A supplier to machine builders needs a small geared stepping motor with a lead and plug. Customers build it into wafer arms, filter wheels and small index tables. These turn in short moves, then hold, in clean indoor air up to 40 °C. Grease must not reach the work. The loads are balanced and need no holding with the supply off. Each machine has its own home sensor.

The motor bolts to a metal plate at least 100 x 100 x 5 mm, with a 24 H7 bore and four M4 screws on a 48 mm circle, entering from the plate's side. The driven hub is 20 mm long, bored 10 mm, and held by two set screws at right angles. The shaft must end 30 mm from the mounting face. The driver is a five-phase 24 V unit giving 0.75 A a phase, with a five-way plug at 3.5 mm pitch.

The maker winds and assembles small motors. It cannot cut fine gear teeth, and its winding machine uses a 0.8 mm needle.

| Target | Value |
|---|---|
| Volume | 3,000 a year |
| Output torque | 5 N m rated, 11 N m peak at standstill |
| Output speed | 210°/s, lightly loaded |
| Full step at output | 0.01° or finer |
| Lost motion on reversal | 0.05° at most |
| Shaft loads | 200 N inward; 180 N across, 11 mm from the shaft's end |
| Flange | 48 mm square at most |
| Length behind mounting face | 105 mm at most |
| Reach from shaft axis, free lead excepted | 32 mm at most |
| Mass | 600 g at most |
| Outside temperature, holding | 80 °C at most |
| Pull on lead | 20 N |
| Grease outside the unit | none visible |
| Factory cost | €230 at most |

---

## What 11 N m asks of a motor this narrow

Direct drive is out: 5 N m is far beyond a motor inside a 32 mm radius. I expect about 0.137 N m of holding torque from a 38 mm frame, an estimate to be measured. At 80% gear efficiency, 11 N m then needs 11 / (0.137 x 0.8) = 100:1. A 50:1 gear would hold half of that. At 160:1, 210°/s (35 r/min) would need 5,600 r/min at the rotor; at 100:1 it needs 3,500.

A 50-tooth rotor with five phases makes 500 steps a turn, 0.72° each. The output step is 0.0072°.

## Choices that settle the layout

| Choice | Taken | Alternative | Why it loses |
|---|---|---|---|
| Reducer | Strain-wave | Two planetary stages of 10:1 | In a 30 mm ring the sun is 30 / 9 = 3.3 mm, thinner than the 5 mm rotor shaft. Play of 0.05 mm at 15 mm radius is 0.19° |
| Motor position | In line | Beside the gear | Two 38 mm frames side by side reach 38 + 19 = 57 mm from the output axis |
| Toothed ring | Part of the frame | Catalogue 40 mm ring inside a housing | With a 2.5 mm wall the gearhead grows from 38 to 45 mm across, and it needs a shell round the ring as well |
| Output bearings | Two ball bearings, 16.5 mm apart | The pair 5 mm apart, or one crossed-roller bearing | The close pair puts 1,070 N on the front bearing; the roller bearing costs more |
| Stator poles | Four teeth each | Five teeth each | Even with no phase shift the slot mouth is 0.75 mm, too narrow for a 0.8 mm needle |

The frame is a 38 mm square with corners turned to 42.5 mm. Rear bracket, stator, front bracket and toothed ring follow each other as bands, then a 38 mm round neck and a 43 mm flange. The M4 holes set the flange: they leave 2.3 mm to its rounded corners.

## A 0.05 mm air gap

The stator is 30 sheets of 0.5 mm, bonded and honed to 22.1 mm. The rotor is ground to 22 mm. Each bracket's 22.09 mm spigot enters the honed bore by 1.2 mm, and its bearing seat is turned in the same chucking. Bearings and stator thus share one reference. With every tolerance against us I estimate only 0.007 mm left.

Ten poles make five opposite pairs. Each pole's teeth stand two fifths of a pitch further on than its neighbour's. At least 1.0 mm stays free on each slot's centre line for the needle.

The rotor has two ten-sheet caps with a 1.5 mm magnet between them. A shaft flat, a quarter pitch from a tooth, clocks both. Turning the rear cap over gives the half-pitch offset with one sheet design. The shaft is austenitic stainless, because a magnetic one would short the magnet from cap to cap.

The front 625 bearing is fixed both ways by a shim and a retaining ring. A wave washer of about 32 N loads the rear one, against an estimated 20 N of cam thrust.

## Carrying torque out of a thin cup

We cannot cut 0.14 module teeth, so the size 11 gear set is bought, rated 5 N m. Its ring is ordered in our frame shape, with 4.8 mm of iron behind the teeth at the flats.

Eight M2 screws on a 17 mm radius join ring to housing: 8 x 1.1 kN x 0.15 x 17 mm = 22 N m, twice the peak. Only the motor's own torque crosses the joint behind the ring, so two M3 screws suffice there.

At the cup's boss, six M2.5 screws hold 6 x 1.9 kN x 0.15 x 5.25 mm = 9 N m by friction. That is short of 11, so two 2 mm spring pins are added: 2 x 1.41 kN x 5.25 mm = 14.8 N m.

An Oldham coupling lets the cam float 0.25 mm and centre itself. Its two sliding joints have 0.02 mm of play each. At 7 mm radius that makes 0.33° together, divided by 100 at the output.

## Side load on the shaft

The 180 N acts 24.75 mm ahead of the front 6803 bearing's centre. That bearing takes 180 x (24.75 + 16.5) / 16.5 = 450 N, about half or less of the usual static rating for its size.

The inner spacer is 0.09 mm shorter than the outer one, so tightening the shaft nut preloads the pair. Inner spacers are picked in 0.01 mm steps for 100 to 200 N.

Notches aside, the shaft is weakest where its flats begin. Taken there as a 9 mm round, 11 N m gives 77 MPa of shear and the side load 27 MPa of bending, 136 MPa combined. 42CrMo4 at 30 HRC yields at roughly 650 MPa. Free-cutting stainless, at about 240, would leave little once notches count.

## Materials and processes at 3,000 a year

| Pieces | Material | Process and what it asks |
|---|---|---|
| Front, rear bracket | Aluminium A380 | Die-cast with draft; seats and spigots turned |
| Gear housing | Aluminium 6061-T6 | Turned, flange milled; register, thread and bearing seat in one chucking |
| Stator, rotor sheets | Electrical steel M400-50A | Progressive die; stock left on teeth for honing or grinding |
| Insulators | PA6 | One mould for both ends; rear pegs staked |
| Rotor shaft, pilot ring | Stainless steel 303 | Turned, ground |
| Output shaft | Alloy steel 42CrMo4 | Turned, milled, ground |
| Spacers, lock ring, shaft nut, clamp plate | Steel C45 | Turned; spacers ground to length |
| Junction board | FR4 | Four layers, routed |
| Lead clip | PA6 | Moulded, two slides |
| Lead bushing | NBR | Compression moulded |

The cost aim decides the housing. The brackets earn their dies because their coil rooms and pockets come cast. Nearly every face of the housing is turned anyway, so a third die would save little. Gear set, bearings, seals, magnet, screws and plug are bought.

## Grease in, wires out

A lip seal in the pilot ring, an O-ring round the motor's pilot and sealant at the toothed ring's front face close the gear space. The front motor bearing is sealed too.

The junction board joins twenty coil ends into a pentagon, so only five wires leave. They share a 4.5 mm jacket. A rubber bushing and the jaws of a clip, both bored about 4 mm, grip it. The clip hooks over the rear face, which takes a forward pull. A sleeve covers the lead beyond the clip, and a tie holds it to the neck.

## Building and opening it

The motor is closed first by two M3 x 30 screws and magnetised whole. The gearhead is built separately: spindle from the rear, lock ring, pilot ring with seal, cup, toothed ring. The cup is then eased over the cam while turning, and two M3 x 40 screws from the rear join the halves. Cutting the lead's tie and removing those two screws separates them again.

## Check against the brief

| Target | Verdict |
|---|---|
| 3,000 a year | Met by the choice of processes; dies and moulds only where they save work |
| 5 N m rated | Met by the gear's rating; the motor needs 5 / (100 x 0.8) = 0.063 N m. Expected to about half of top speed; to be tested |
| 11 N m peak | To be tested: 0.137 x 100 x 0.8 = 11.0, no reserve; gaining one takes a longer stack, for which 11.5 mm of length is free |
| 210°/s | To be tested; 3,500 r/min means 2.9 kHz in 0.5 mm sheets |
| Step 0.01° | Met, 0.0072° |
| Lost motion 0.05° | To be tested |
| 200 N inward, 180 N across | Shaft met against yield, 136 of about 650 MPa. Not shown: fatigue at the flats' ends and the 0.4 mm shoulder fillet, and bearing load with preload and the 200 N added; both to be worked out before release, bearing life to be tested |
| Flange 48 mm | Met, 43 |
| Length 105 mm | Met, 93.5 over the lead clip |
| Reach 32 mm | Met, 28.3 at the flange corners; clip 27.3 |
| Mass 600 g | Met on an estimate of 470 g; to be weighed |
| Outside 80 °C | To be tested; eight coils x 1.2 ohm x 0.75² = 5.4 W cold, about 6.7 W with the copper at 80 °C; estimated 68 °C at the toothed ring; the stator's outside will be hotter, and has to be calculated with the hot figure. If it passes 80 °C, the buyer must be asked for a lower holding current |
| Lead pull 20 N | To be tested |
| No visible grease | To be tested |
| Mounting, hub and driver | Met: 24 h7 pilot, M4 on 48 mm, 10 h7 shaft ending at 30 mm with 21.5 mm flats, five-way plug |
| €230 | Not costed; parts and labour must be priced before release. Served by bought teeth, plain ball bearings, a turned housing and one insulator mould |

Two weaknesses stay open. The air gap depends on tight turning; its tolerance sum must be confirmed, and the bearing seats' 0.02 mm position tightened if too little is left. Lost steps go unnoticed between homings; the buyer must say whether that can do harm. Two more the brief allows for. With the supply off there is no brake. Running without pause relies on the metal plate for cooling.

design.py (build123d, millimetres) builds the pieces and their assembly, and ends with product, the parts list, where each made piece names the folder of its shop programs. Its other words: bodies: what moves as one, the first standing still; joins: how the copies of a body hold; joints: a tree, each at 0 in the pose drawn; flexible: thin and springy; couples: gears, screws, belts and cables; cables: drawn only; order: each copy with the way it comes from, and how far; show: about six seconds of the product at work; stands: false if it is held, hung or bolted down; mounted: what a wall, door or bench holds; set: formed after fitting; in_place: wound, tied or threaded where it sits; yearly: how many are made in a year; spec: the ratings, loads, sizes and flows of such a product; drives: what moves each axis; tools: tool points with their payload; unit: two parts of one bought reducer or screw; tolerances: datums, sizes and fits that matter, by piece. Part 1 of 2:

FILE: design.py
"""Five-phase hybrid stepping motor with a 100:1 strain-wave gearhead.

Every round piece is built about its own z, with y up; station() lays that axis along the product's x.
"""
from math import acos, asin, cos, degrees, radians, sin, tan

from build123d import *


# ---------------------------------------------------------------- outside
FRAME_FLATS, FRAME_CORNERS = 38, 42.5  # motor and toothed ring: a square with turned corners
REAR_LENGTH, STACK_LENGTH, FRONT_LENGTH, RING_LENGTH = 13.5, 15, 10.5, 18.5
NECK_D, NECK_LENGTH, NECK_FILLET = 38, 23, 0.4
FLANGE, FLANGE_LENGTH, FLANGE_CORNER, FLANGE_CHAMFER = 43, 8.5, 5, 0.6
PILOT_D, PILOT_HEIGHT = 24, 3  # mounting pilot, 24 h7
SHAFT_D, SHAFT_LENGTH, FLAT_LENGTH, FLAT_DEPTH = 10, 27, 21.5, 0.5  # 10 h7 with two flats at 90 degrees
SHAFT_TURN = -20  # the output's angle at rest
MOUNT_THREAD, MOUNT_CIRCLE = 4, 48  # four M4 in the flange
EDGE, LEAD_IN = 0.3, 0.4  # broken edges; chamfers at bores and spigots
SHAFT_CENTRE, STUB_CENTRE = 1.8, 1.2  # depths of the centre holes
AXIS_HEIGHT = FLANGE / 2

# Stations along the axis, from the rear face
X_STACK = REAR_LENGTH
X_FRONT = X_STACK + STACK_LENGTH
X_GEAR = X_FRONT + FRONT_LENGTH
X_NECK = X_GEAR + RING_LENGTH
X_FLANGE = X_NECK + NECK_LENGTH
X_FACE = X_FLANGE + FLANGE_LENGTH
X_TIP = X_FACE + PILOT_HEIGHT + SHAFT_LENGTH

# ---------------------------------------------------------------- stator and rotor
SHEET = 0.5  # electrical steel M400-50A, with its insulating coat
POLES, POLE_TEETH, ROTOR_TEETH = 10, 4, 50
POLE_PITCH, TOOTH_PITCH = 360 / POLES, 360 / ROTOR_TEETH
POLE_ANGLES = [90 + k * POLE_PITCH for k in range(POLES)]
SLOT_ANGLE = POLE_ANGLES[0] + POLE_PITCH / 2
PHASE_SHIFT = 2 / 5 * TOOTH_PITCH  # of the teeth, from one pole to the next
ROTOR_D, AIR_GAP = 22, 0.05  # the rotor is ground h6, the stator honed H6
STATOR_BORE = ROTOR_D + 2 * AIR_GAP
TOOTH_GAP, TOOTH_DEPTH = 0.75, 0.55
POLE_WIDTH, SHOE_BACK, SLOT_R, SLOT_FILLET = 2.6, 12.2, 16, 0.5
BOLT_SQUARE, BOLT_THREAD, BOLT_HOLE = 26.2, 3, 3.2
THROUGH_SCREW_LENGTH, MOTOR_SCREW_LENGTH = 30, 40  # one diagonal pair closes the motor; the other goes on into the gearhead
STATOR_SHEETS, CAP_SHEETS = round(STACK_LENGTH / SHEET), 10
INTERLOCKS, INTERLOCK_D, INTERLOCK_R, INTERLOCK_HEIGHT, INTERLOCK_GRIP = 4, 1.5, 6.3, 0.25, 0.02  # half-sheared pegs lock a cap's sheets tooth on tooth
MAGNET_D, MAGNET_BORE, MAGNET_LENGTH = 19, 7.1, 1.5
CAP_LENGTH = CAP_SHEETS * SHEET
ROTOR_LENGTH = 2 * CAP_LENGTH + MAGNET_LENGTH
X_ROTOR = X_STACK + (STACK_LENGTH - ROTOR_LENGTH) / 2

LINER, LINER_PLAY, LINER_DRAFT = 0.72, 0.05, 0.5
LINER_LENGTH = STACK_LENGTH / 2 - 0.05  # the two insulators meet in the middle of each slot
NEEDLE_WAY = 1.1  # kept free up the middle of each slot, between liners, fences and finished coils, for a 0.8 winding needle
INSULATOR_HEIGHT, FENCE_R, RIM_R = 3.3, SHOE_BACK + LINER_PLAY, SLOT_R - LINER_PLAY
PEG_D, PEG_R, PEG_PAD_D, PEG_ANGLES = 1.2, 16.1, 1.8, (72, 108, 252, 288)
PEG_PROUD, PEG_HEAD_D = 1.2, 2  # what stands above the board is staked to a head
COIL_SIDE, COIL_BUILD, COIL_PLAY, TAIL_D = 2.2, 1.8, 0.03, 0.4
COIL_TURNS, COIL_WIRE, COIL_OHMS, PHASE_AMPS = 52, 0.212, 1.2, 0.75
BOARD_D, BOARD_BORE, BOARD_THICKNESS, BOARD_EAR_D, BOARD_EAR_FILLET = 31.2, 23.4, 0.8, 2.8, 1
PAD_R, TAIL_ANGLE, TAIL_HOLE, LEAD_HOLE = 13.6, POLE_PITCH / 4, 0.5, 0.7
LEAD_PAD_ANGLES = [90 + k * POLE_PITCH / 2 for k in (-2, -1, 0, 1, 2)]
X_BOARD = X_STACK - INSULATOR_HEIGHT - BOARD_THICKNESS

MOTOR_BEARING = (5, 16, 5)  # 625 2RS; the front one is fixed both ways, and keeps the gear's grease out of the motor
ROTOR_SHAFT_D, CORE_D, KNURL_GRIP, COLLAR_D, COLLAR_LENGTH = MOTOR_BEARING[0], 7, 0.04, 9, 3
RELIEF_WIDTH, RELIEF_DEPTH, COLLAR_RELIEF = 0.9, 0.15, 0.5  # run-out for the tool at each shoulder
FLAT_RUN_OUT = 0.3  # the core's flat runs on into the collar, so that the rear cap seats on the collar's face
WAVE_STRIP, WAVE_GAP, WAVE_PRELOAD = 0.25, 0.6, 0.35  # 32 N, against a cam thrust of 20 N at the peak torque
SHIM = 0.3  # picked at assembly: the front one leaves its bearing no play, the rear one sets the wave washer's gap
BORE_RING, BORE_GROOVE_D, BORE_GROOVE, BORE_RING_WIDTH, BORE_RING_LUG = 1, 16.8, 1.1, 2, 3.4  # DIN 472, 16 x 1
X_REAR_BEARING, X_FRONT_BEARING, X_ROTOR_SHAFT = 6, 31.5, 5.7
X_BORE_RING = X_FRONT_BEARING - BORE_RING

# ---------------------------------------------------------------- brackets, from the stator's face
OUTER_DRAFT, INNER_DRAFT, BOSS_DRAFT = 1.3, 2.5, 1.5
ROOM_FLATS, ROOM_CORNERS, ROOM_ROUND, ROOM_FILLET = 17.25, 16.2, 3, 1  # the eight-sided room for the coil ends
REAR_ROOM, FRONT_ROOM = 9.5, 5.6
BOSS_D, SPIGOT_D, SPIGOT_LENGTH, SPIGOT_CHAMFER = 22.7, STATOR_BORE - 0.01, 1.2, 0.2  # the spigot, js6, bears in two sheets
SEAT_POSITION = 0.02  # of each bearing seat to its spigot; both are turned in one chucking
REAR_SEAT = X_STACK - X_REAR_BEARING + WAVE_GAP + SHIM
FRONT_SEAT = X_FRONT_BEARING - X_FRONT + MOTOR_BEARING[2] + SHIM
SEAT_RELIEF_D, SEAT_RELIEF_DEPTH, SHAFT_HOLE = 11, 2, 10
REAR_CHAMFER, HEAD_POCKET_WIDTH, HEAD_POCKET_DEPTH = 1.2, 6.2, 3
NOTCH_WIDTH = 6
MOTOR_PILOT_D, MOTOR_PILOT_HEIGHT, MOTOR_PILOT_PLAY, PILOT_ROOM_D = 28, 4, 0.03, 21
O_RING_BORE, O_RING_CORD = 26, 1
O_RING_GROOVE_D, O_RING_GROOVE_WIDTH, O_RING_GROOVE_FROM = 26.4, 1.4, 0.9  # round the motor's pilot

# ---------------------------------------------------------------- gear
RATIO = 100  # 200 teeth on the cup, 202 in the ring, module 0.14
GEAR_PITCH_D, GEAR_MODULE, TEETH_WIDTH = 28, 0.14, 5
CUP_BORE, CUP_WALL, CUP_LENGTH, CUP_BOSS_D, CUP_BOSS_LENGTH = 27.4, 0.25, 14.2, 16, 2
CUP_ROOM_D, TEETH_RELIEF_D, TEETH_RELIEF = 28.5, 29, 0.8
RING_SPIGOT_D, RING_SPIGOT, RING_SPIGOT_PLAY, RING_CHAMFER = 30, 2, 0.01, 0.5  # 30 H6/h5 in the housing
RING_THREAD_DEPTH, RING_DRILL_DEPTH = 5.5, 7  # for the motor screws
HOUSING_SCREW, HOUSING_SCREW_COUNT, HOUSING_SCREW_R, HOUSING_SCREW_HOLE, HOUSING_SCREW_LENGTH = 2, 8, 17, 2.2, 20  # their friction bears twice the peak torque
HOUSING_HEAD_D, HOUSING_HEAD_DEPTH, HOUSING_THREAD_DEPTH, HOUSING_DRILL_DEPTH = 4.1, 3, 5.5, 7
CAM_D, CAM_INSET = 20, 0.3
OLDHAM_D, OLDHAM_DISC, OLDHAM_FLOAT, TENON_WIDTH, TENON_HEIGHT, OLDHAM_PLAY = 14, 2.9, 0.25, 3, 1, 0.02  # the cam floats, and centres itself in the mesh
CAM_HUB_D, CAM_HUB_FLANGE, CAM_HUB_COLLAR_D, CAM_HUB_COLLAR = 7.5, 1.8, 11, 0.9
CAM_SCREW, CAM_SCREW_LENGTH, CAM_THREAD_DEPTH, CAM_DRILL_DEPTH, CAM_WASHER = 2.5, 6, 6, 7.5, (2.7, 8, 0.8)  # ISO 7093 washer
X_TEETH = X_GEAR + MOTOR_PILOT_HEIGHT + 1
X_CAM_HUB, X_CAM_HUB_END = X_FRONT_BEARING + MOTOR_BEARING[2], X_TEETH + TEETH_WIDTH - CAM_INSET + CAM_HUB_COLLAR
X_CAM_FLAT, X_ROTOR_END = X_GEAR, X_CAM_HUB_END - 0.4  # the shaft ends short, so that the screw clamps hub and bearing to its shoulder
X_CUP = X_TEETH - 0.2
X_HUB = X_CUP + CUP_LENGTH + CUP_BOSS_LENGTH

# ---------------------------------------------------------------- output
OUTPUT_BEARING = (17, 26, 5)  # 6803 2RS, a pair in O arrangement
STUB_D, STUB_LENGTH, STUB_PLAY = 5, 3.5, 0.01
CUP_SCREW, CUP_SCREW_CIRCLE, CUP_SCREW_HOLE, CUP_SCREW_LENGTH = 2.5, 10.5, 2.7, 8
CUP_SCREW_PITCH, CUP_DOWEL_HEIGHT = 55, 2  # two rows of three screws, with a dowel in each gap
DOWEL_D, DOWEL_LENGTH, DOWEL_WALL, DOWEL_SLOT, DOWEL_CORE = 2, 8, 0.4, 0.2, 1.8  # ISO 8752 spring pins, tight in cup and shaft; with the screws they carry the peak torque
HUB_THREAD_DEPTH, HUB_DRILL_DEPTH = 5.5, 7.5
CLAMP_PLATE = 1.5
INNER_ABUTMENT, OUTER_ABUTMENT = 19.5, 23.3  # shoulders, nuts and spacers touch one ring only
SPACER_LENGTH, SPACER_PLAY = 11.5, 0.06
PRELOAD_OFFSET = 0.09  # the inner spacer is so much shorter; it is picked in steps of 0.01 for 100 to 200 N of preload
SHAFT_THREAD, SHAFT_PITCH, SHAFT_THREAD_LENGTH, SHAFT_THREAD_RELIEF = OUTPUT_BEARING[0], 1, 3.4, 1.6  # M17 x 1
NUT_LENGTH, NUT_FLATS, NUT_D, NUT_NOSE = 4, 20, 22.4, 0.4
BORE_THREAD, BORE_PITCH, BORE_THREAD_RELIEF = 28, 0.75, 1.3  # M28 x 0.75
LOCK_RING_LENGTH, LOCK_RING_COLLAR, LOCK_RING_COLLAR_D, LOCK_RING_SLOT, LOCK_RING_SLOT_DEPTH = 5.5, 1.3, 26.8, 3, 1.2
SHOULDER_LENGTH, SHOULDER_RECESS = 1.5, 0.5
PILOT_SEAT_D, PILOT_SEAT_LENGTH, PILOT_GRIP, PILOT_RECESS_D = 22, 2.5, 0.05, 20.2
LIP_SEAL, PILOT_LIP, PILOT_BORE = (SHAFT_D, 17, 3), 1, 10.6
X_SHOULDER = X_FACE - PILOT_SEAT_LENGTH - SHOULDER_RECESS
X_OUTPUT_BEARINGS = X_SHOULDER - 2 * OUTPUT_BEARING[2] - SPACER_LENGTH
X_SEAL = X_FACE + PILOT_HEIGHT - PILOT_LIP - LIP_SEAL[2]

# ---------------------------------------------------------------- lead
SLEEVE_D, JACKET_D, WIRE_D = 5, 4.5, 1.3
LEAD_GRIP_D = 4  # bushing and jaws squeeze the jacket onto its wires
X_LEAD = 7.3  # where the lead leaves the rear bracket
CLIP_WIDTH, CLIP_BASE, CLIP_OVERHANG, CLIP_REACH, CLIP_DRAFT = 10.2, 2, 4.5, 17, 1
CLIP_LEG, CLIP_LEG_LENGTH, CLIP_CHEEK, CLIP_CORNER = 2, 8.5, 1.7, 1.4
CLIP_HEAD_FROM, CLIP_HEAD_STEP, CLIP_DIMPLE_AT, CLIP_DIMPLE_D = -0.6, 0.3, -2.2, 1.2
WINDOW_FROM, WINDOW_WIDTH = 4, 5.4
JAW_FROM, JAW_TO, JAW_SLOPE, JAW_HEIGHT, JAW_ROUND, JAW_SLIT, JAW_AXIS = 10.6, 16.8, 1.4, 8.2, 3, 1, 4.4
CLIP_SCREW, CLIP_SCREW_R, CLIP_SCREW_HOLE, CLIP_SCREW_LENGTH = 2.5, 14, 2.8, 6
BUSHING_FLANGE, BUSHING_FLANGE_LENGTH, BUSHING_LIP, BUSHING_SQUEEZE, LIP_RECESS = 0.9, 3.6, 1.1, 0.8, 0.7
X_TIE, TIE_WIDTH, TIE_THICKNESS, TIE_HEAD, TIE_HEAD_ANGLE = 66.2, 4.8, 1.3, (6.4, 4.4, 7.8), 47
PLUG_WIDTH, PLUG_LENGTH, PLUG_THICKNESS, PLUG_EARS, PLUG_EAR_LENGTH, PLUG_BODY_LENGTH = 23, 18, 9.2, 27, 2.8, 11.5
PLUG_WAYS, PLUG_PITCH, PLUG_CAVITY, PLUG_SLOT = 5, 3.5, 2.4, 1.2
PLUG_AT, PLUG_HEADING, PLUG_TILT = (5.3, -66.4), 44, 35


# ================================================================ helpers
def polar(r, angle):
    return r * cos(radians(angle)), r * sin(radians(angle))


def station(x, turn=0, back=False):
    """A piece's origin on the axis at x, with its z forward (or back) and turned about it."""
    way = -1 if back else 1
    return Plane((x, 0, AXIS_HEIGHT), x_dir=(0, way, 0), z_dir=(way, 0, 0)).location * Rot(0, 0, turn)


def radial(angle, r, z=0):
    """A plane at r from the axis that faces outward; its x runs round the axis and its y along it."""
    return Plane((*polar(r, angle), z), x_dir=(*polar(1, angle + 90), 0), z_dir=(*polar(1, angle), 0))


def half_section(points):
    """The (r, z) outline of a turned piece."""
    with BuildSketch(Plane.XZ) as section:
        Polygon(*points, align=None)
    return section.sketch


def centre_hole(z, depth, way=1):
    """The end of a shaft's outline: the 60 degree hole for a centre; way is -1 at the lower end."""
    return [(depth * tan(radians(30)), z), (0, z - way * depth)]


def frame_outline():
    with BuildSketch() as outline:
        Rectangle(FRAME_FLATS, FRAME_FLATS)
        Circle(FRAME_CORNERS / 2, mode=Mode.INTERSECT)
    return outline.sketch


def drill_shape(d, depth, mouth_d, mouth_depth):
    """A blind hole that runs from z = 0 toward -z and ends in the drill's point; its mouth is tapped or reamed."""
    with BuildPart() as hole:
        revolve(half_section([(0, 0), (mouth_d / 2, 0), (mouth_d / 2, -mouth_depth), (d / 2, -mouth_depth), (d / 2, -depth), (0, -depth - d / 2 / tan(radians(59)))]), Axis.Z)
    return hole.part


def tapped_hole(d, drilled, tapped):
    return drill_shape(d - PITCH[d], drilled, d, tapped)


def plain_ring(bore, outside, length):
    with BuildPart() as ring:
        Cylinder(outside / 2, length, align=UP)
        Cylinder(bore / 2, length, align=UP, mode=Mode.SUBTRACT)
    return ring.part


def flatted_round(d, flat):
    """A round with a flat on +y, so far from its centre."""
    with BuildSketch() as outline:
        Circle(d / 2)
        with Locations((0, flat)):
            Rectangle(d, d, align=(Align.CENTER, Align.MIN), mode=Mode.SUBTRACT)
    return outline.sketch


UP = (Align.CENTER, Align.CENTER, Align.MIN)
DOWN = (Align.CENTER, Align.CENTER, Align.MAX)
PITCH = {2: 0.4, 2.5: 0.45, 3: 0.5, 4: 0.7}
BOLTS = [(i * BOLT_SQUARE / 2, j * BOLT_SQUARE / 2) for i, j in ((1, 1), (-1, 1), (-1, -1), (1, -1))]
THROUGH_SCREWS, MOTOR_SCREWS = BOLTS[::2], BOLTS[1::2]
CORNERS = [45 + 90 * k for k in range(4)]
PEGS = [polar(PEG_R, a) for a in PEG_ANGLES]
INTERLOCK_PLACES = [polar(INTERLOCK_R, (k + 0.5) * 360 / INTERLOCKS) for k in range(INTERLOCKS)]
HOUSING_SCREWS = [polar(HOUSING_SCREW_R, (k + 0.5) * 360 / HOUSING_SCREW_COUNT) for k in range(HOUSING_SCREW_COUNT)]
MOUNT_HOLES = [polar(MOUNT_CIRCLE / 2, a) for a in CORNERS]
CUP_HOLES = [polar(CUP_SCREW_CIRCLE / 2, row + k * CUP_SCREW_PITCH) for row in (0, 180) for k in (-1, 0, 1)]
CUP_DOWELS = [polar(CUP_SCREW_CIRCLE / 2, a) for a in (90, 270)]
DOWEL_DRILLED, DOWEL_REAMED = DOWEL_LENGTH - CUP_DOWEL_HEIGHT + 1, DOWEL_LENGTH - CUP_DOWEL_HEIGHT + 0.3


# ================================================================ stator
def pole_teeth(k):
    """The angles of pole k's teeth, as near the pole's middle as its phase allows; every slot's mouth stays open on its centre line."""
    shift = (k * PHASE_SHIFT + TOOTH_PITCH / 2) % TOOTH_PITCH - TOOTH_PITCH / 2
    return [POLE_ANGLES[k] + shift + (i - (POLE_TEETH - 1) / 2) * TOOTH_PITCH for i in range(POLE_TEETH)]


def slot_corners(inset):
    """Where a pole's flank meets the shoe's back and the slot's bottom, so far inside the slot that lies on +x."""
    a, flank, back, r = radians(POLE_PITCH / 2), POLE_WIDTH / 2 + inset, SHOE_BACK + inset, SLOT_R - inset
    return (back, back * tan(a) - flank / cos(a)), polar(r, degrees(a - asin(flank / r)))


def other_side(point):
    return point[0], -point[1]


def slot_outline():
    """The winding slot on +x."""
    shoe, bottom = slot_corners(0)
    with BuildSketch() as slot:
        with BuildLine():
            Polyline(bottom, shoe, other_side(shoe), other_side(bottom))
            ThreePointArc(other_side(bottom), (SLOT_R, 0), bottom)
        make_face()
        fillet(slot.vertices().sort_by(Axis.X)[-2:], SLOT_FILLET)
    return slot.sketch


def stator_window(stock=0.0):
    """The bore with its 40 teeth, and the mouths of the ten slots; stock is left on the teeth for honing."""
    r = STATOR_BORE / 2
    half_tooth = TOOTH_PITCH / 2 - degrees(TOOTH_GAP / 2 / r)
    with BuildSketch() as window:
        Circle(r - stock)
        with Locations([Rot(0, 0, a + TOOTH_PITCH / 2) * Pos(r + TOOTH_DEPTH - TOOTH_GAP / 2 - 0.5, 0) for k in range(POLES) for a in pole_teeth(k)[:-1]]):
            SlotCenterToCenter(1, TOOTH_GAP)
        for k in range(POLES):
            first, last = pole_teeth(k)[-1] + half_tooth, pole_teeth((k + 1) % POLES)[0] - half_tooth
            Polygon(polar(r - 0.5, first), polar(r + 2, first), polar(r + 2, last), polar(r - 0.5, last), align=None)
    return window.sketch


def make_stator_lamination():
    with BuildPart() as sheet:
        with BuildSketch():
            add(frame_outline())
            add(stator_window(), mode=Mode.SUBTRACT)
            with PolarLocations(0, POLES, SLOT_ANGLE):
                add(slot_outline(), mode=Mode.SUBTRACT)
            with Locations(BOLTS):
                Circle(BOLT_HOLE / 2, mode=Mode.SUBTRACT)
        extrude(amount=SHEET)
    return sheet.part


def liner_outline(thinner):
    """The C that lines the slot on +x: bottom, flanks and the backs of both shoes; its draft makes it thinner toward the tip."""
    with BuildSketch() as liner:
        with BuildLine():
            lips = []
            for inset in (LINER_PLAY + thinner, LINER_PLAY + LINER - thinner):
                shoe, bottom = slot_corners(inset)
                lips.append((shoe[0], NEEDLE_WAY / 2 + thinner))
                Polyline(lips[-1], shoe, bottom)
                ThreePointArc(bottom, (SLOT_R - inset, 0), other_side(bottom))
                Polyline(*map(other_side, (bottom, shoe, lips[-1])))
            Line(*lips)
            Line(*map(other_side, lips))
        make_face()
        fillet(liner.vertices().sort_by(Axis.X)[-2:], SLOT_FILLET)
    return liner.sketch


def fence_outline(r):
    """A face toward each pole and each slot."""
    with BuildSketch() as outline:
        RegularPolygon(r, 2 * POLES, major_radius=False, rotation=POLE_PITCH / 4)
    return outline.sketch


def needle_ways(first):
    """The strip up the middle of each slot; first is the angle of one."""
    with BuildSketch() as ways:
        with PolarLocations(STATOR_BORE / 2, POLES, first):
            Rectangle(SLOT_R - STATOR_BORE / 2, NEEDLE_WAY, align=(Align.MIN, Align.CENTER))
    return ways.sketch


def insulator_body():
    """Caps one end of the stack (z = 0), lines the slots below it, and fences the coil ends above it."""
    lean = INSULATOR_HEIGHT * tan(radians(LINER_DRAFT))
    with BuildPart() as insulator:
        revolve(half_section([(RIM_R - LINER, 0), (RIM_R, 0), (RIM_R - lean, INSULATOR_HEIGHT), (RIM_R - LINER + lean, INSULATOR_HEIGHT)]), Axis.Z)  # outer rim
        with Locations(PEGS):  # pads for the board's pegs
            Cone(PEG_PAD_D / 2 - lean, PEG_PAD_D / 2 - 2 * lean, INSULATOR_HEIGHT, align=UP)
        with BuildSketch():  # covers over the poles
            with PolarLocations(FENCE_R + LINER / 2, POLES, POLE_ANGLES[0]):
                Rectangle(RIM_R - FENCE_R - LINER - 0.1, POLE_WIDTH + 2 * (LINER_PLAY + LINER), align=(Align.MIN, Align.CENTER))
        extrude(amount=LINER)
        with BuildSketch():  # inner fences
            add(fence_outline(FENCE_R + LINER))
            add(fence_outline(FENCE_R), mode=Mode.SUBTRACT)
            add(needle_ways(SLOT_ANGLE), mode=Mode.SUBTRACT)
        extrude(amount=INSULATOR_HEIGHT, dir=(0, 0, 1), taper=LINER_DRAFT)
        liner = loft([liner_outline(0), Pos(0, 0, -LINER_LENGTH) * liner_outline(LINER_LENGTH * tan(radians(LINER_DRAFT)))], ruled=True, mode=Mode.PRIVATE)
        with PolarLocations(0, POLES, SLOT_ANGLE):
            add(liner)
    return insulator.part


def make_front_insulator():
    """As it leaves the mould that both ends share."""
    with BuildPart() as insulator:
        add(insulator_body())
        with Locations((0, 0, INSULATOR_HEIGHT)), Locations(PEGS):
            Cylinder(PEG_D / 2, BOARD_THICKNESS + PEG_PROUD, align=UP)
    return insulator.part


def make_insulator():
    """The rear one, with its pegs heat-staked over the board."""
    with BuildPart() as insulator:
        add(insulator_body())
        with Locations((0, 0, INSULATOR_HEIGHT)), Locations(PEGS):
            Cylinder(PEG_D / 2, BOARD_THICKNESS, align=UP)
            with Locations((0, 0, BOARD_THICKNESS)):
                Cylinder(PEG_HEAD_D / 2, PEG_PROUD * (PEG_D / PEG_HEAD_D) ** 2, align=UP)
    return insulator.part


def make_coil():
    """Round the pole on +x; the stack runs up from z = 0, and both ends go down through the board."""
    # The turns are one solid, and the tinned ends are plain pins
    wide = POLE_WIDTH + 2 * (LINER_PLAY + LINER + COIL_PLAY)
    long = STACK_LENGTH + 2 * LINER
    with BuildPart() as coil:
        with BuildSketch(radial(0, SHOE_BACK, STACK_LENGTH / 2)):
            RectangleRounded(wide + 2 * COIL_SIDE, long + 2 * COIL_BUILD, COIL_BUILD)
            Rectangle(wide, long, mode=Mode.SUBTRACT)
        extrude(amount=SLOT_R - SHOE_BACK)
        with BuildSketch():  # the room between rim, fence and the needle's ways
            Circle(RIM_R - LINER - 2 * COIL_PLAY)
            add(fence_outline(FENCE_R + LINER + COIL_PLAY), mode=Mode.SUBTRACT)
            add(needle_ways(POLE_PITCH / 2), mode=Mode.SUBTRACT)
        extrude(amount=2 * STACK_LENGTH, both=True, mode=Mode.INTERSECT)
        with Locations([(*polar(PAD_R, side * TAIL_ANGLE), -LINER - COIL_BUILD / 2) for side in (1, -1)]):
            Cylinder(TAIL_D / 2, INSULATOR_HEIGHT + BOARD_THICKNESS + 0.4 - LINER - COIL_BUILD / 2, align=DOWN)
    return coil.part


def board_outline():
    with BuildSketch() as outline:
        Circle(BOARD_D / 2)
        with Locations(PEGS):
            Circle(BOARD_EAR_D / 2)
        fillet([v for v in outline.vertices() if abs(Vector(v).length - BOARD_D / 2) < 0.01 and abs(v.Y) > 1], BOARD_EAR_FILLET)
        Circle(BOARD_BORE / 2, mode=Mode.SUBTRACT)
        with Locations(PEGS):
            Circle((PEG_D + 0.1) / 2, mode=Mode.SUBTRACT)
    return outline.sketch


def make_junction_board():
    """Joins the ten coils into the pentagon; four ears are staked to the insulator, two of them beside the lead's pads."""
    with BuildPart() as board:
        with BuildSketch():
            add(board_outline())
            with Locations([polar(PAD_R, a + side * TAIL_ANGLE) for a in POLE_ANGLES for side in (1, -1)]):
                Circle(TAIL_HOLE / 2, mode=Mode.SUBTRACT)
            with Locations([polar(PAD_R, a) for a in LEAD_PAD_ANGLES]):
                Circle(LEAD_HOLE / 2, mode=Mode.SUBTRACT)
        extrude(amount=BOARD_THICKNESS)
    return board.part


# ================================================================ brackets
def bracket_block(length, stock=0.0):
    """A bracket's drafted outside, from the stator's face (z = 0); stock is what the casting has there for turning."""
    grow = stock * tan(radians(OUTER_DRAFT))
    r = FRAME_CORNERS / 2
    with BuildPart() as block:
        with BuildSketch(Plane.XY.offset(-stock)):
            Rectangle(FRAME_FLATS + 2 * grow, FRAME_FLATS + 2 * grow)
        extrude(amount=length + stock, taper=OUTER_DRAFT)
        revolve(half_section([(0, -stock), (r + grow, -stock), (r - length * tan(radians(OUTER_DRAFT)), length), (0, length)]), Axis.Z, mode=Mode.INTERSECT)
    return block.part


def coil_room(depth, stock=0.0):
    """The room for the coil ends, round the bearing boss."""
    grow, lean = stock * tan(radians(INNER_DRAFT)), tan(radians(BOSS_DRAFT))
    with BuildPart() as room:
        with BuildSketch(Plane.XY.offset(-stock)) as octagon:
            Rectangle(2 * (ROOM_FLATS + grow), 2 * (ROOM_FLATS + grow))
            Rectangle(2 * (ROOM_CORNERS + grow), 2 * (ROOM_CORNERS + grow), rotation=45, mode=Mode.INTERSECT)
            fillet(octagon.vertices(), ROOM_ROUND + grow)
        extrude(amount=depth + stock, taper=INNER_DRAFT)
        revolve(half_section([(0, -stock), (BOSS_D / 2 - stock * lean, -stock), (BOSS_D / 2 + depth * lean, depth), (0, depth)]), Axis.Z, mode=Mode.SUBTRACT)
        fillet(room.faces().sort_by(Axis.Z)[-1].edges(), ROOM_FILLET)
    return room.part


def spigot_section():
    """The end of the boss, which centres the bracket in the stator's bore."""
    r = SPIGOT_D / 2
    return half_section([(0, 0), (r, 0), (r, SPIGOT_CHAMFER - SPIGOT_LENGTH), (r - SPIGOT_CHAMFER, -SPIGOT_LENGTH), (0, -SPIGOT_LENGTH)])


def seat_section(depth):
    """The bearing seat, 16 H6."""
    r = MOTOR_BEARING[1] / 2
    return half_section([(0, -SPIGOT_LENGTH), (r + LEAD_IN, -SPIGOT_LENGTH), (r, LEAD_IN - SPIGOT_LENGTH), (r, depth), (0, depth)])


def rear_outside(stock=0.0):
    with BuildPart() as outside:
        add(bracket_block(REAR_LENGTH, stock))
        chamfer(outside.faces().sort_by(Axis.Z)[-1].edges(), REAR_CHAMFER)
        with BuildSketch(Plane.XY.offset(REAR_LENGTH - HEAD_POCKET_DEPTH)):  # pockets for the screw heads, open at the corners
            with Locations([Pos(*at) * Rot(0, 0, a) * Pos(HEAD_POCKET_WIDTH / 2, 0) for at, a in zip(BOLTS, CORNERS)]):
                SlotCenterToCenter(HEAD_POCKET_WIDTH, HEAD_POCKET_WIDTH)
        extrude(amount=HEAD_POCKET_DEPTH, taper=-2 * INNER_DRAFT, mode=Mode.SUBTRACT)
    return outside.part


def lead_notch(stock=0.0):
    """The way out for the lead, in the top wall."""
    with BuildPart() as notch:
        with BuildSketch(Plane.XZ.offset(-ROOM_FLATS + 2 * ROOM_FILLET)):
            half, lean = NOTCH_WIDTH / 2, tan(radians(BOSS_DRAFT))
            Polygon((-half, REAR_ROOM), (-half - (REAR_ROOM + stock) * lean, -stock), (half + (REAR_ROOM + stock) * lean, -stock), (half, REAR_ROOM), align=None)
        extrude(amount=-FRAME_FLATS / 4)
    return notch.part


def seat_relief():
    """Cast clear behind the rear bearing's inner ring."""
    r, floor = SEAT_RELIEF_D / 2, REAR_SEAT + SEAT_RELIEF_DEPTH
    with BuildPart() as relief:
        revolve(half_section([(0, REAR_SEAT - 1), (r + 0.1, REAR_SEAT - 1), (r - 0.2, floor), (0, floor)]), Axis.Z)
        fillet(relief.faces().sort_by(Axis.Z)[-1].edges(), ROOM_FILLET)
    return relief.part


def make_rear_bracket():
    with BuildPart() as bracket:
        add(rear_outside())
        add(coil_room(REAR_ROOM), mode=Mode.SUBTRACT)
        add(lead_notch(), mode=Mode.SUBTRACT)
        revolve(spigot_section(), Axis.Z)
        revolve(seat_section(REAR_SEAT), Axis.Z, mode=Mode.SUBTRACT)
        add(seat_relief(), mode=Mode.SUBTRACT)
        with Locations(BOLTS):
            Cylinder(BOLT_HOLE / 2, REAR_LENGTH, align=UP, mode=Mode.SUBTRACT)
        with Locations((0, CLIP_SCREW_R, REAR_LENGTH)):
            Cylinder(CLIP_SCREW / 2, REAR_LENGTH - REAR_ROOM + ROOM_FILLET, align=DOWN, mode=Mode.SUBTRACT)
    return bracket.part


def pilot_room(stock=0.0):
    """Cast hollow round the cam's hub."""
    r, top = PILOT_ROOM_D / 2, FRONT_LENGTH + MOTOR_PILOT_HEIGHT + stock
    with BuildPart() as room:
        revolve(half_section([(0, FRONT_LENGTH), (r, FRONT_LENGTH), (r + (top - FRONT_LENGTH) * tan(radians(2 * INNER_DRAFT)), top), (0, top)]), Axis.Z)
        fillet(room.faces().sort_by(Axis.Z)[0].edges(), ROOM_FILLET)
    return room.part


BORE_GROOVE_FROM, SEAL_GROOVE_FROM = X_BORE_RING - X_FRONT, FRONT_LENGTH + O_RING_GROOVE_FROM


def make_front_bracket():
    pilot_r, top = (MOTOR_PILOT_D - MOTOR_PILOT_PLAY) / 2, FRONT_LENGTH + MOTOR_PILOT_HEIGHT
    with BuildPart() as bracket:
        add(bracket_block(FRONT_LENGTH))
        add(coil_room(FRONT_ROOM), mode=Mode.SUBTRACT)
        revolve(spigot_section(), Axis.Z)
        revolve(half_section([(0, FRONT_LENGTH), (pilot_r, FRONT_LENGTH), (pilot_r, top - LEAD_IN), (pilot_r - LEAD_IN, top), (0, top)]), Axis.Z)
        add(pilot_room(), mode=Mode.SUBTRACT)
        with Locations((0, 0, SEAL_GROOVE_FROM)):
            add(plain_ring(O_RING_GROOVE_D, MOTOR_PILOT_D, O_RING_GROOVE_WIDTH), mode=Mode.SUBTRACT)
        revolve(seat_section(FRONT_SEAT), Axis.Z, mode=Mode.SUBTRACT)
        with Locations((0, 0, BORE_GROOVE_FROM)):
            Cylinder(BORE_GROOVE_D / 2, BORE_GROOVE, align=UP, mode=Mode.SUBTRACT)
        Cylinder(SHAFT_HOLE / 2, top, align=UP, mode=Mode.SUBTRACT)
        with Locations(THROUGH_SCREWS):
            Cylinder(BOLT_THREAD / 2, FRONT_LENGTH, align=UP, mode=Mode.SUBTRACT)
        with Locations(MOTOR_SCREWS):
            Cylinder(BOLT_HOLE / 2, FRONT_LENGTH, align=UP, mode=Mode.SUBTRACT)
    return bracket.part


# ================================================================ rotor
def rotor_outline(stock=0.0):
    """Fifty teeth, one of them a quarter pitch from +y; stock is left on them for grinding."""
    with BuildSketch() as outline:
        Circle(ROTOR_D / 2 + stock)
        with PolarLocations(ROTOR_D / 2 - TOOTH_DEPTH + TOOTH_GAP / 2 + 0.5, ROTOR_TEETH, 90 + TOOTH_PITCH / 4):
            SlotCenterToCenter(1, TOOTH_GAP, mode=Mode.SUBTRACT)
    return outline.sketch


def rotor_bore():
    """Tight on the core and on its flat."""
    return flatted_round(CORE_D - KNURL_GRIP, (CORE_D - KNURL_GRIP) / 2 - FLAT_DEPTH)


def make_rotor_lamination():
    """The rear cap is turned over on the shaft's flat, which sets its teeth half a pitch from the front cap's."""
    with BuildPart() as sheet:
        with BuildSketch():
            add(rotor_outline())
            add(rotor_bore(), mode=Mode.SUBTRACT)
        extrude(amount=SHEET)
        with Locations(INTERLOCK_PLACES):
            Cylinder(INTERLOCK_D / 2, SHEET + INTERLOCK_HEIGHT, align=UP)
            Cylinder((INTERLOCK_D - INTERLOCK_GRIP) / 2, INTERLOCK_HEIGHT, align=UP, mode=Mode.SUBTRACT)
    return sheet.part


def make_magnet():
    return plain_ring(MAGNET_BORE, MAGNET_D, MAGNET_LENGTH)


ROTOR_SHAFT_LENGTH, CAM_FLAT_FROM = X_ROTOR_END - X_ROTOR_SHAFT, X_CAM_FLAT - X_ROTOR_SHAFT
CORE_FROM, CORE_TO = X_REAR_BEARING + MOTOR_BEARING[2] - X_ROTOR_SHAFT, X_FRONT_BEARING - X_ROTOR_SHAFT
COLLAR_FROM, CAPS_FROM = X_ROTOR - COLLAR_LENGTH - X_ROTOR_SHAFT, X_ROTOR - X_ROTOR_SHAFT
ROTOR_FLATS = [(CORE_D, CAPS_FROM - FLAT_RUN_OUT, CORE_TO), (ROTOR_SHAFT_D, CAM_FLAT_FROM, ROTOR_SHAFT_LENGTH)]  # diameter, from, to


def make_rotor_shaft():
    """The caps are pressed over the knurled core up to the collar, clocked by its flat; the core's shoulders place the bearings."""
    r, core, collar, end = ROTOR_SHAFT_D / 2, CORE_D / 2, COLLAR_D / 2, ROTOR_SHAFT_LENGTH
    with BuildPart() as shaft:
        revolve(half_section([(0, 0), (r - EDGE, 0), (r, EDGE), (r, CORE_FROM), (core, CORE_FROM), (collar, COLLAR_FROM), (collar, CAPS_FROM), (core, CAPS_FROM),
                              (core, CORE_TO - EDGE), (core - EDGE, CORE_TO), (r, CORE_TO), (r, end - EDGE), (r - EDGE, end), (0, end)]), Axis.Z)
        for d, z, width in ((ROTOR_SHAFT_D, CORE_FROM - RELIEF_WIDTH, RELIEF_WIDTH), (CORE_D, CAPS_FROM, COLLAR_RELIEF), (ROTOR_SHAFT_D, CORE_TO, RELIEF_WIDTH)):
            with Locations((0, 0, z)):
                add(plain_ring(d - 2 * RELIEF_DEPTH, COLLAR_D, width), mode=Mode.SUBTRACT)
        for d, start, stop in ROTOR_FLATS:
            with Locations((0, d / 2 - FLAT_DEPTH, start)):
                Box(COLLAR_D, COLLAR_D / 2, stop - start, align=(Align.CENTER, Align.MIN, Align.MIN), mode=Mode.SUBTRACT)
        with Locations((0, 0, end)):
            add(tapped_hole(CAM_SCREW, CAM_DRILL_DEPTH, CAM_THREAD_DEPTH), mode=Mode.SUBTRACT)
    return shaft.part


def make_wave_washer():
    """Three waves, drawn higher than their gap by the preload."""
    outer, inner = MOTOR_BEARING[1] / 2 - 0.25, 6
    swing = (WAVE_GAP + WAVE_PRELOAD - WAVE_STRIP) / 2
    with BuildPart() as washer:
        for start in range(0, 360, 60):
            cuts = []
            for a in range(start, start + 61, 10):
                z = swing * (1 - cos(radians(3 * a)))
                cuts.append(Face(Wire.make_polygon([(*polar(r, a), z + t) for r, t in ((inner, 0), (outer, 0), (outer, WAVE_STRIP), (inner, WAVE_STRIP))])))
            loft(cuts)
    return washer.part


def make_motor_shim():
    """Bears on a bearing's outer ring only."""
    return plain_ring(MOTOR_BEARING[1] - 4, MOTOR_BEARING[1] - 0.5, SHIM)


def make_bore_ring():
    """A tapered retaining ring with two eyes."""
    r, eye_r = BORE_GROOVE_D / 2, (BORE_GROOVE_D - BORE_RING_LUG) / 2
    eye_angle = degrees((BORE_RING_LUG / 2 + 2) / eye_r)
    with BuildPart() as ring:
        with BuildSketch():
            Circle(r)
            with Locations((0, BORE_RING_WIDTH / 4)):
                Circle(r - BORE_RING_WIDTH * 3 / 4, mode=Mode.SUBTRACT)
            Polygon((0, 0), polar(2 * r, 90 - eye_angle), polar(2 * r, 90 + eye_angle), align=None, mode=Mode.SUBTRACT)
            with Locations([polar(eye_r + 0.1, 90 + side * eye_angle) for side in (1, -1)]):
                Circle(BORE_RING_LUG / 2)
                Circle(BORE_RING_LUG / 4, mode=Mode.SUBTRACT)
            Circle(r, mode=Mode.INTERSECT)
        extrude(amount=BORE_RING)
    return ring.part


# ================================================================ bearings
def make_inner_ring(bore, outside, width):
    r, land = bore / 2, bore / 2 + 0.16 * (outside - bore)
    with BuildPart() as ring:
        revolve(half_section([(r + EDGE, 0), (land, 0), (land, width), (r + EDGE, width), (r, width - EDGE), (r, EDGE)]), Axis.Z)
        with Locations((0, 0, width / 2)):
            Torus((bore + outside) / 4, 0.13 * (outside - bore) + 0.02, mode=Mode.SUBTRACT)
    return ring.part


def make_outer_ring(bore, outside, width):
    # With both seals, and the row of balls as one ring
    r, land, lip = outside / 2, outside / 2 - 0.16 * (outside - bore), bore / 2 + 0.16 * (outside - bore) + 0.2
    with BuildPart() as ring:
        revolve(half_section([(land, 0), (r - EDGE, 0), (r, EDGE), (r, width - EDGE), (r - EDGE, width), (land, width)]), Axis.Z)
        for z in (0.3, width - 0.6):
            revolve(half_section([(lip, z), (land, z), (land, z + 0.3), (lip, z + 0.3)]), Axis.Z)
        with Locations((0, 0, width / 2)):
            Torus((bore + outside) / 4, 0.13 * (outside - bore))
    return ring.part


# ================================================================ strain-wave gear set
# Its teeth are left out, and cup and flexible ring are round, as they are off the cam
DISC_FROM, OLDHAM_BORE = CAM_INSET - OLDHAM_DISC, CAM_HUB_D + 2 * OLDHAM_FLOAT


def tenons(z, height, angle, width=TENON_WIDTH):
    """A pair of the Oldham coupling's tenons, or their slots, from z up."""
    with BuildPart() as pair:
        with BuildSketch(Plane.XY.offset(z)):
            Rectangle(OLDHAM_D + 1, width, rotation=angle)
            Circle(OLDHAM_D / 2, mode=Mode.INTERSECT)
        extrude(amount=height)
    return pair.part


def make_cam_hub():
    """Stands on the front bearing's inner ring and on the shaft's flat, and drives the Oldham disc; z = 0 is the rear edge of the ring's teeth."""
    # The thrust washer and snap ring that keep the cam on it are one collar
    r, flange, collar = CAM_HUB_D / 2, OLDHAM_D / 2, CAM_HUB_COLLAR_D / 2
    start, end, back = X_CAM_HUB - X_TEETH, X_CAM_HUB_END - X_TEETH, DISC_FROM - CAM_HUB_FLANGE
    thrust = end - CAM_HUB_COLLAR + OLDHAM_PLAY
    with BuildPart() as hub:
        revolve(half_section([(0, start), (r, start), (r, back), (flange, back), (flange, DISC_FROM), (r, DISC_FROM), (r, thrust), (collar, thrust), (collar, end), (0, end)]), Axis.Z)
        add(tenons(DISC_FROM, TENON_HEIGHT, 0))
        bore = ROTOR_SHAFT_D + 0.01
        with BuildSketch(Plane.XY.offset(start)):
            add(flatted_round(bore, bore / 2 - FLAT_DEPTH))
        extrude(amount=end - start, mode=Mode.SUBTRACT)
        revolve(half_section([(0, start), (bore / 2 + EDGE, start), (bore / 2, start + EDGE), (bore / 2, back), (0, back)]), Axis.Z, mode=Mode.SUBTRACT)
    return hub.part


def make_oldham_disc():
    """Slotted across on each face: it slides on the hub one way, and the cam on it the other."""
    deep = TENON_HEIGHT + 0.1
    with BuildPart() as disc:
        with Locations((0, 0, DISC_FROM)):
            add(plain_ring(OLDHAM_BORE, OLDHAM_D, OLDHAM_DISC))
        add(tenons(DISC_FROM, deep, 0, TENON_WIDTH + OLDHAM_PLAY), mode=Mode.SUBTRACT)
        add(tenons(CAM_INSET - deep, deep, 90, TENON_WIDTH + OLDHAM_PLAY), mode=Mode.SUBTRACT)
    return disc.part


def make_wave_generator():
    """The oval cam, and on it the flexible bearing's inner ring, balls and cage."""
    ball_r = 1.25
    major, minor = CAM_D / 2 + GEAR_MODULE, CAM_D / 2 - GEAR_MODULE
    with BuildPart() as generator:
        with BuildSketch(Plane.XY.offset(CAM_INSET)):
            Ellipse(minor, major)
        extrude(amount=TEETH_WIDTH - 2 * CAM_INSET)
        with BuildSketch(Plane.XY.offset(0.5)):  # inner ring
            Ellipse(minor + 0.6, major + 0.6)
        extrude(amount=TEETH_WIDTH - 1)
        track = CUP_BORE / 2 - 0.6 - ball_r - GEAR_MODULE - 0.03
        with Locations([Pos(*polar(track - GEAR_MODULE * cos(radians(2 * a)), a), TEETH_WIDTH / 2) * Rot(0, 0, a) for a in range(10, 360, 20)]):
            Sphere(ball_r, rotation=(0, 90, 0))
        revolve(half_section([(track - 0.4, 1), (track + 0.4, 1), (track + 0.4, 1.8), (track - 0.4, 1.8)]), Axis.Z)  # cage
        add(tenons(CAM_INSET - TENON_HEIGHT, TENON_HEIGHT, 90))
        Cylinder(OLDHAM_BORE / 2, 4 * TEETH_WIDTH, mode=Mode.SUBTRACT)
    return generator.part


def make_flexible_ring():
    """The outer ring of the cam's ball bearing."""
    r = CUP_BORE / 2
    with BuildPart() as ring:
        revolve(half_section([(r - 0.6, 0.5), (r - 0.2, 0.5), (r, 0.7), (r, TEETH_WIDTH - 0.7), (r - 0.2, TEETH_WIDTH - 0.5), (r - 0.6, TEETH_WIDTH - 0.5)]), Axis.Z)
    return ring.part


def make_flexspline():
    """The thin cup, from its mouth (z = 0) to the boss."""
    inner, outer, teeth = CUP_BORE / 2, CUP_BORE / 2 + CUP_WALL, GEAR_PITCH_D / 2 + GEAR_MODULE
    floor, end = CUP_LENGTH - CUP_WALL, CUP_LENGTH + CUP_BOSS_LENGTH
    with BuildPart() as cup:
        revolve(half_section([(inner, 0), (teeth, 0), (teeth, TEETH_WIDTH), (outer, TEETH_WIDTH + 1), (outer, CUP_LENGTH - 0.6), (outer - 0.6, CUP_LENGTH),
                              (CUP_BOSS_D / 2, CUP_LENGTH), (CUP_BOSS_D / 2, end), (STUB_D / 2, end), (STUB_D / 2, floor), (inner - 0.45, floor), (inner, floor - 0.45)]), Axis.Z)
        with Locations((0, 0, floor)), Locations(CUP_HOLES):
            Cylinder(CUP_SCREW_HOLE / 2, end - floor, align=UP, mode=Mode.SUBTRACT)
        with Locations((0, 0, floor)), Locations(CUP_DOWELS):
            Cylinder(DOWEL_D / 2, end - floor, align=UP, mode=Mode.SUBTRACT)
    return cup.part


def make_circular_spline():
    """The toothed ring is the frame's fourth band, closed all round; from the motor's face (z = 0): pilot bore, teeth, room for the cup, spigot."""
    pilot, relief, room, teeth = MOTOR_PILOT_D / 2, TEETH_RELIEF_D / 2, CUP_ROOM_D / 2, GEAR_PITCH_D / 2 + GEAR_MODULE + 0.05
    spigot, end = (RING_SPIGOT_D - RING_SPIGOT_PLAY) / 2, RING_LENGTH + RING_SPIGOT
    first, last = X_TEETH - X_GEAR, X_TEETH - X_GEAR + TEETH_WIDTH
    with BuildPart() as ring:
        extrude(frame_outline(), RING_LENGTH)
        chamfer(ring.faces().sort_by(Axis.Z)[0].edges(), EDGE)
        chamfer(ring.faces().sort_by(Axis.Z)[-1].edges(), RING_CHAMFER)
        revolve(half_section([(0, RING_LENGTH), (spigot, RING_LENGTH), (spigot, end - EDGE), (spigot - EDGE, end), (0, end)]), Axis.Z)
        revolve(half_section([(0, 0), (pilot + EDGE, 0), (pilot, 2 * EDGE), (pilot, first - TEETH_RELIEF), (relief, first - TEETH_RELIEF), (relief, first), (teeth, first),
                              (teeth, last), (relief, last), (relief, RING_LENGTH - RING_SPIGOT), (room, RING_LENGTH), (room, end), (0, end)]), Axis.Z, mode=Mode.SUBTRACT)
        with Locations(HOUSING_SCREWS):
            Cylinder(HOUSING_SCREW_HOLE / 2, RING_LENGTH, align=UP, mode=Mode.SUBTRACT)
            Cylinder(HOUSING_HEAD_D / 2, HOUSING_HEAD_DEPTH, align=UP, mode=Mode.SUBTRACT)
        with Locations(MOTOR_SCREWS):
            add(tapped_hole(BOLT_THREAD, RING_DRILL_DEPTH, RING_THREAD_DEPTH), rotation=(180, 0, 0), mode=Mode.SUBTRACT)
    return ring.part


# ================================================================ gearhead
HOUSING_LENGTH = NECK_LENGTH + FLANGE_LENGTH
REGISTER, SEAT_MOUTH, SHOULDER = RING_SPIGOT + 0.3, X_OUTPUT_BEARINGS + EDGE - X_NECK, X_SHOULDER - X_NECK
BORE_THREAD_END, PILOT_FLOOR = SEAT_MOUTH - BORE_THREAD_RELIEF, SHOULDER + SHOULDER_RECESS
BORE_RELIEF_D = BORE_THREAD + 0.3


def make_gear_housing():
    """From the neck's rear face (z = 0): register for the toothed ring, thread for the lock ring, bearing seat 26 H6, flange."""
    neck, register, thread, relief = NECK_D / 2, RING_SPIGOT_D / 2, BORE_THREAD / 2, BORE_RELIEF_D / 2
    seat, shoulder, front = OUTPUT_BEARING[1] / 2, OUTER_ABUTMENT / 2, PILOT_SEAT_D / 2
    with BuildPart() as housing:
        with BuildSketch(Plane.XY.offset(NECK_LENGTH)):
            RectangleRounded(FLANGE, FLANGE, FLANGE_CORNER)
        extrude(amount=FLANGE_LENGTH)
        chamfer(housing.edges().filter_by(Plane.XY), FLANGE_CHAMFER)
        revolve(half_section([(0, 0), (neck - EDGE, 0), (neck, EDGE), (neck, NECK_LENGTH), (0, NECK_LENGTH)]), Axis.Z)
        fillet([e for e in housing.edges().filter_by(GeomType.CIRCLE).filter_by_position(Axis.Z, NECK_LENGTH, NECK_LENGTH) if e.is_closed], NECK_FILLET)
        revolve(half_section([(0, 0), (register + EDGE, 0), (register, EDGE), (register, REGISTER), (thread, REGISTER), (thread, BORE_THREAD_END),
                              (relief, BORE_THREAD_END), (relief, SEAT_MOUTH), (seat + EDGE, SEAT_MOUTH), (seat, SEAT_MOUTH + EDGE),
                              (seat, SHOULDER), (shoulder, SHOULDER), (shoulder, PILOT_FLOOR), (front, PILOT_FLOOR),
                              (front, HOUSING_LENGTH - LEAD_IN), (front + LEAD_IN, HOUSING_LENGTH), (0, HOUSING_LENGTH)]), Axis.Z, mode=Mode.SUBTRACT)
        with Locations(HOUSING_SCREWS):
            add(tapped_hole(HOUSING_SCREW, HOUSING_DRILL_DEPTH, HOUSING_THREAD_DEPTH), rotation=(180, 0, 0), mode=Mode.SUBTRACT)
        with Locations(Plane.XY.offset(HOUSING_LENGTH)), Locations(MOUNT_HOLES):
            Hole(MOUNT_THREAD / 2, FLANGE_LENGTH)
    return housing.part


SEAL_FROM = X_SEAL - X_FACE

def make_pilot_ring():
    """Pressed into the flange (face at z = 0); it centres the unit, carries the lip seal, and is recessed for the shaft's shoulder."""
    seat, r, seal, recess = (PILOT_SEAT_D + PILOT_GRIP) / 2, PILOT_D / 2, LIP_SEAL[1] / 2, PILOT_RECESS_D / 2
    with BuildPart() as ring:
        revolve(half_section([(recess, -PILOT_SEAT_LENGTH), (seat - LEAD_IN, -PILOT_SEAT_LENGTH), (seat, LEAD_IN - PILOT_SEAT_LENGTH), (seat, 0), (r, 0),
                              (r, PILOT_HEIGHT - LEAD_IN), (r - LEAD_IN, PILOT_HEIGHT), (PILOT_BORE / 2, PILOT_HEIGHT), (PILOT_BORE / 2, PILOT_HEIGHT - PILOT_LIP),
                              (seal, PILOT_HEIGHT - PILOT_LIP), (seal, SEAL_FROM + LEAD_IN), (seal + LEAD_IN, SEAL_FROM), (recess, SEAL_FROM)]), Axis.Z)
    return ring.part


def make_lip_seal():
    r, outer, width = LIP_SEAL[0] / 2, LIP_SEAL[1] / 2, LIP_SEAL[2]
    with BuildPart() as seal:
        revolve(half_section([(outer - 0.9, 0), (outer, 0), (outer, width - EDGE), (outer - EDGE, width), (r + 0.7, width), (r - 0.1, 0.9), (r + 0.2, 0.3),
                              (r + 0.7, 0.4), (r + 1.4, width - 0.9), (outer - 0.9, width - 0.9)]), Axis.Z)
    return seal.part


OUTPUT_LENGTH, JOURNAL_FROM, JOURNAL_END = X_TIP - X_HUB, SHAFT_THREAD_LENGTH + SHAFT_THREAD_RELIEF, X_SHOULDER - PRELOAD_OFFSET / 2 - X_HUB
SHOULDER_END, THREAD_RELIEF_D = JOURNAL_END + SHOULDER_LENGTH, SHAFT_THREAD - 1.4 * SHAFT_PITCH
FLAT_ANGLES, TIP_CHAMFER = (90, 180), 0.8


def make_output_shaft():
    """From the face that takes the cup (z = 0): thread for the nut, journal 17 js5, shoulder, shaft end."""
    stub, thread, relief = (STUB_D - STUB_PLAY) / 2, SHAFT_THREAD / 2, THREAD_RELIEF_D / 2
    journal, shoulder, r = OUTPUT_BEARING[0] / 2, INNER_ABUTMENT / 2, SHAFT_D / 2
    with BuildPart() as shaft:
        revolve(half_section([*centre_hole(-STUB_LENGTH, STUB_CENTRE, -1)[::-1], (stub - EDGE, -STUB_LENGTH), (stub, EDGE - STUB_LENGTH), (stub, 0),
                              (relief, 0), (thread, thread - relief), (thread, SHAFT_THREAD_LENGTH), (relief, SHAFT_THREAD_LENGTH), (relief, JOURNAL_FROM),
                              (journal, JOURNAL_FROM), (journal, JOURNAL_END - RELIEF_WIDTH), (journal - RELIEF_DEPTH, JOURNAL_END - RELIEF_WIDTH),
                              (journal - RELIEF_DEPTH, JOURNAL_END), (shoulder, JOURNAL_END), (shoulder, SHOULDER_END - EDGE), (shoulder - EDGE, SHOULDER_END), (r, SHOULDER_END),
                              (r, OUTPUT_LENGTH - TIP_CHAMFER), (r - TIP_CHAMFER, OUTPUT_LENGTH), *centre_hole(OUTPUT_LENGTH, SHAFT_CENTRE)]), Axis.Z)
        fillet([e for e in shaft.edges().filter_by(GeomType.CIRCLE).filter_by_position(Axis.Z, SHOULDER_END, SHOULDER_END) if abs(e.radius - r) < 0.01], LEAD_IN)
        with Locations([radial(a, r - FLAT_DEPTH, OUTPUT_LENGTH - FLAT_LENGTH / 2) for a in FLAT_ANGLES]):
            Box(SHAFT_D, FLAT_LENGTH, 1, align=UP, mode=Mode.SUBTRACT)
        with Locations(CUP_HOLES):
            add(tapped_hole(CUP_SCREW, HUB_DRILL_DEPTH, HUB_THREAD_DEPTH), rotation=(180, 0, 0), mode=Mode.SUBTRACT)
        with Locations(CUP_DOWELS):
            add(drill_shape(DOWEL_CORE, DOWEL_DRILLED, DOWEL_D, DOWEL_REAMED), rotation=(180, 0, 0), mode=Mode.SUBTRACT)
    return shaft.part


def make_clamp_plate():
    """Spreads the screws' load over the cup's boss; its edge toward the diaphragm (z up) is broken."""
    r, bore = CUP_BOSS_D / 2, STUB_D / 2 + 0.05
    with BuildPart() as plate:
        revolve(half_section([(bore, 0), (r, 0), (r, CLAMP_PLATE - EDGE), (r - EDGE, CLAMP_PLATE), (bore, CLAMP_PLATE)]), Axis.Z)
        with Locations(CUP_HOLES):
            Cylinder(CUP_SCREW_HOLE / 2, CLAMP_PLATE, align=UP, mode=Mode.SUBTRACT)
    return plate.part


OUTER_SPACER = (OUTER_ABUTMENT, OUTPUT_BEARING[1] - SPACER_PLAY, SPACER_LENGTH)  # bore, outside, length
INNER_SPACER = (OUTPUT_BEARING[0] + SPACER_PLAY, INNER_ABUTMENT, SPACER_LENGTH - PRELOAD_OFFSET)


def make_bearing_spacer():
    """Between the outer rings."""
    return plain_ring(*OUTER_SPACER)


def make_inner_spacer():
    """Between the inner rings: it stops the press, and sets the preload when the nut is tight."""
    return plain_ring(*INNER_SPACER)


def make_shaft_nut():
    """Clamps both inner rings and their spacer to the shaft's shoulder; its nose (z up) clears the bearing's seal."""
    bore, r, nose = SHAFT_THREAD / 2, NUT_D / 2, INNER_ABUTMENT / 2
    with BuildPart() as nut:
        revolve(half_section([(bore, 0), (r, 0), (r, NUT_LENGTH - NUT_NOSE), (nose, NUT_LENGTH), (bore, NUT_LENGTH)]), Axis.Z)
        with BuildSketch():
            RegularPolygon(NUT_FLATS / 2, 6, major_radius=False)
        extrude(amount=NUT_LENGTH, mode=Mode.INTERSECT)
    return nut.part


LOCK_RING_CHAMFER = (BORE_THREAD - LOCK_RING_COLLAR_D) / 2


def make_lock_ring():
    """Clamps both outer rings and their spacer to the housing's shoulder (z = 0 bears); four slots in its collar take a castle socket."""
    bore, r, collar, threaded = OUTER_ABUTMENT / 2, BORE_THREAD / 2, LOCK_RING_COLLAR_D / 2, LOCK_RING_LENGTH - LOCK_RING_COLLAR
    with BuildPart() as ring:
        revolve(half_section([(bore, 0), (collar, 0), (r, LOCK_RING_CHAMFER), (r, threaded), (collar, threaded), (collar, LOCK_RING_LENGTH), (bore, LOCK_RING_LENGTH)]), Axis.Z)
        with Locations((0, 0, LOCK_RING_LENGTH)), PolarLocations(0, 2, 0, 180):
            Box(BORE_THREAD + 1, LOCK_RING_SLOT, LOCK_RING_SLOT_DEPTH, align=DOWN, mode=Mode.SUBTRACT)
    return ring.part


def make_o_ring():
    """As stretched on its groove."""
    with BuildPart() as ring:
        Torus((O_RING_GROOVE_D + MOTOR_PILOT_D) / 4, O_RING_CORD / 2)
    return ring.part


# ================================================================ screws and dowels
# Every screw, the shaft nut and the lock ring go in with thread-locker. Socket screws are of class 12.9.
def make_dowel():
    """A slotted spring pin, as its holes close it; the slot lies along the torque's force."""
    with BuildPart() as dowel:
        Cylinder(DOWEL_D / 2, DOWEL_LENGTH, align=UP)
        chamfer(dowel.edges().filter_by(GeomType.CIRCLE), DOWEL_WALL / 2)
        Cylinder(DOWEL_D / 2 - DOWEL_WALL, DOWEL_LENGTH, align=UP, mode=Mode.SUBTRACT)
        Box(DOWEL_D, DOWEL_SLOT, DOWEL_LENGTH, align=(Align.MIN, Align.CENTER, Align.MIN), mode=Mode.SUBTRACT)
    return dowel.part


def make_cap_screw(d, length):
    head, key = {2: (3.8, 1.5), 2.5: (4.5, 2), 3: (5.5, 2.5)}[d]
    with BuildPart() as screw:
        revolve(half_section([(0, -length), (0.38 * d, -length), (d / 2, 0.12 * d - length), (d / 2, 0), (head / 2, 0), (head / 2, 0.9 * d), (head / 2 - 0.1 * d, d), (0, d)]), Axis.Z)
        with BuildSketch(Plane.XY.offset(d)):
            RegularPolygon(key / 2, 6, major_radius=False)
        extrude(amount=-0.55 * d, mode=Mode.SUBTRACT)
    return screw.part
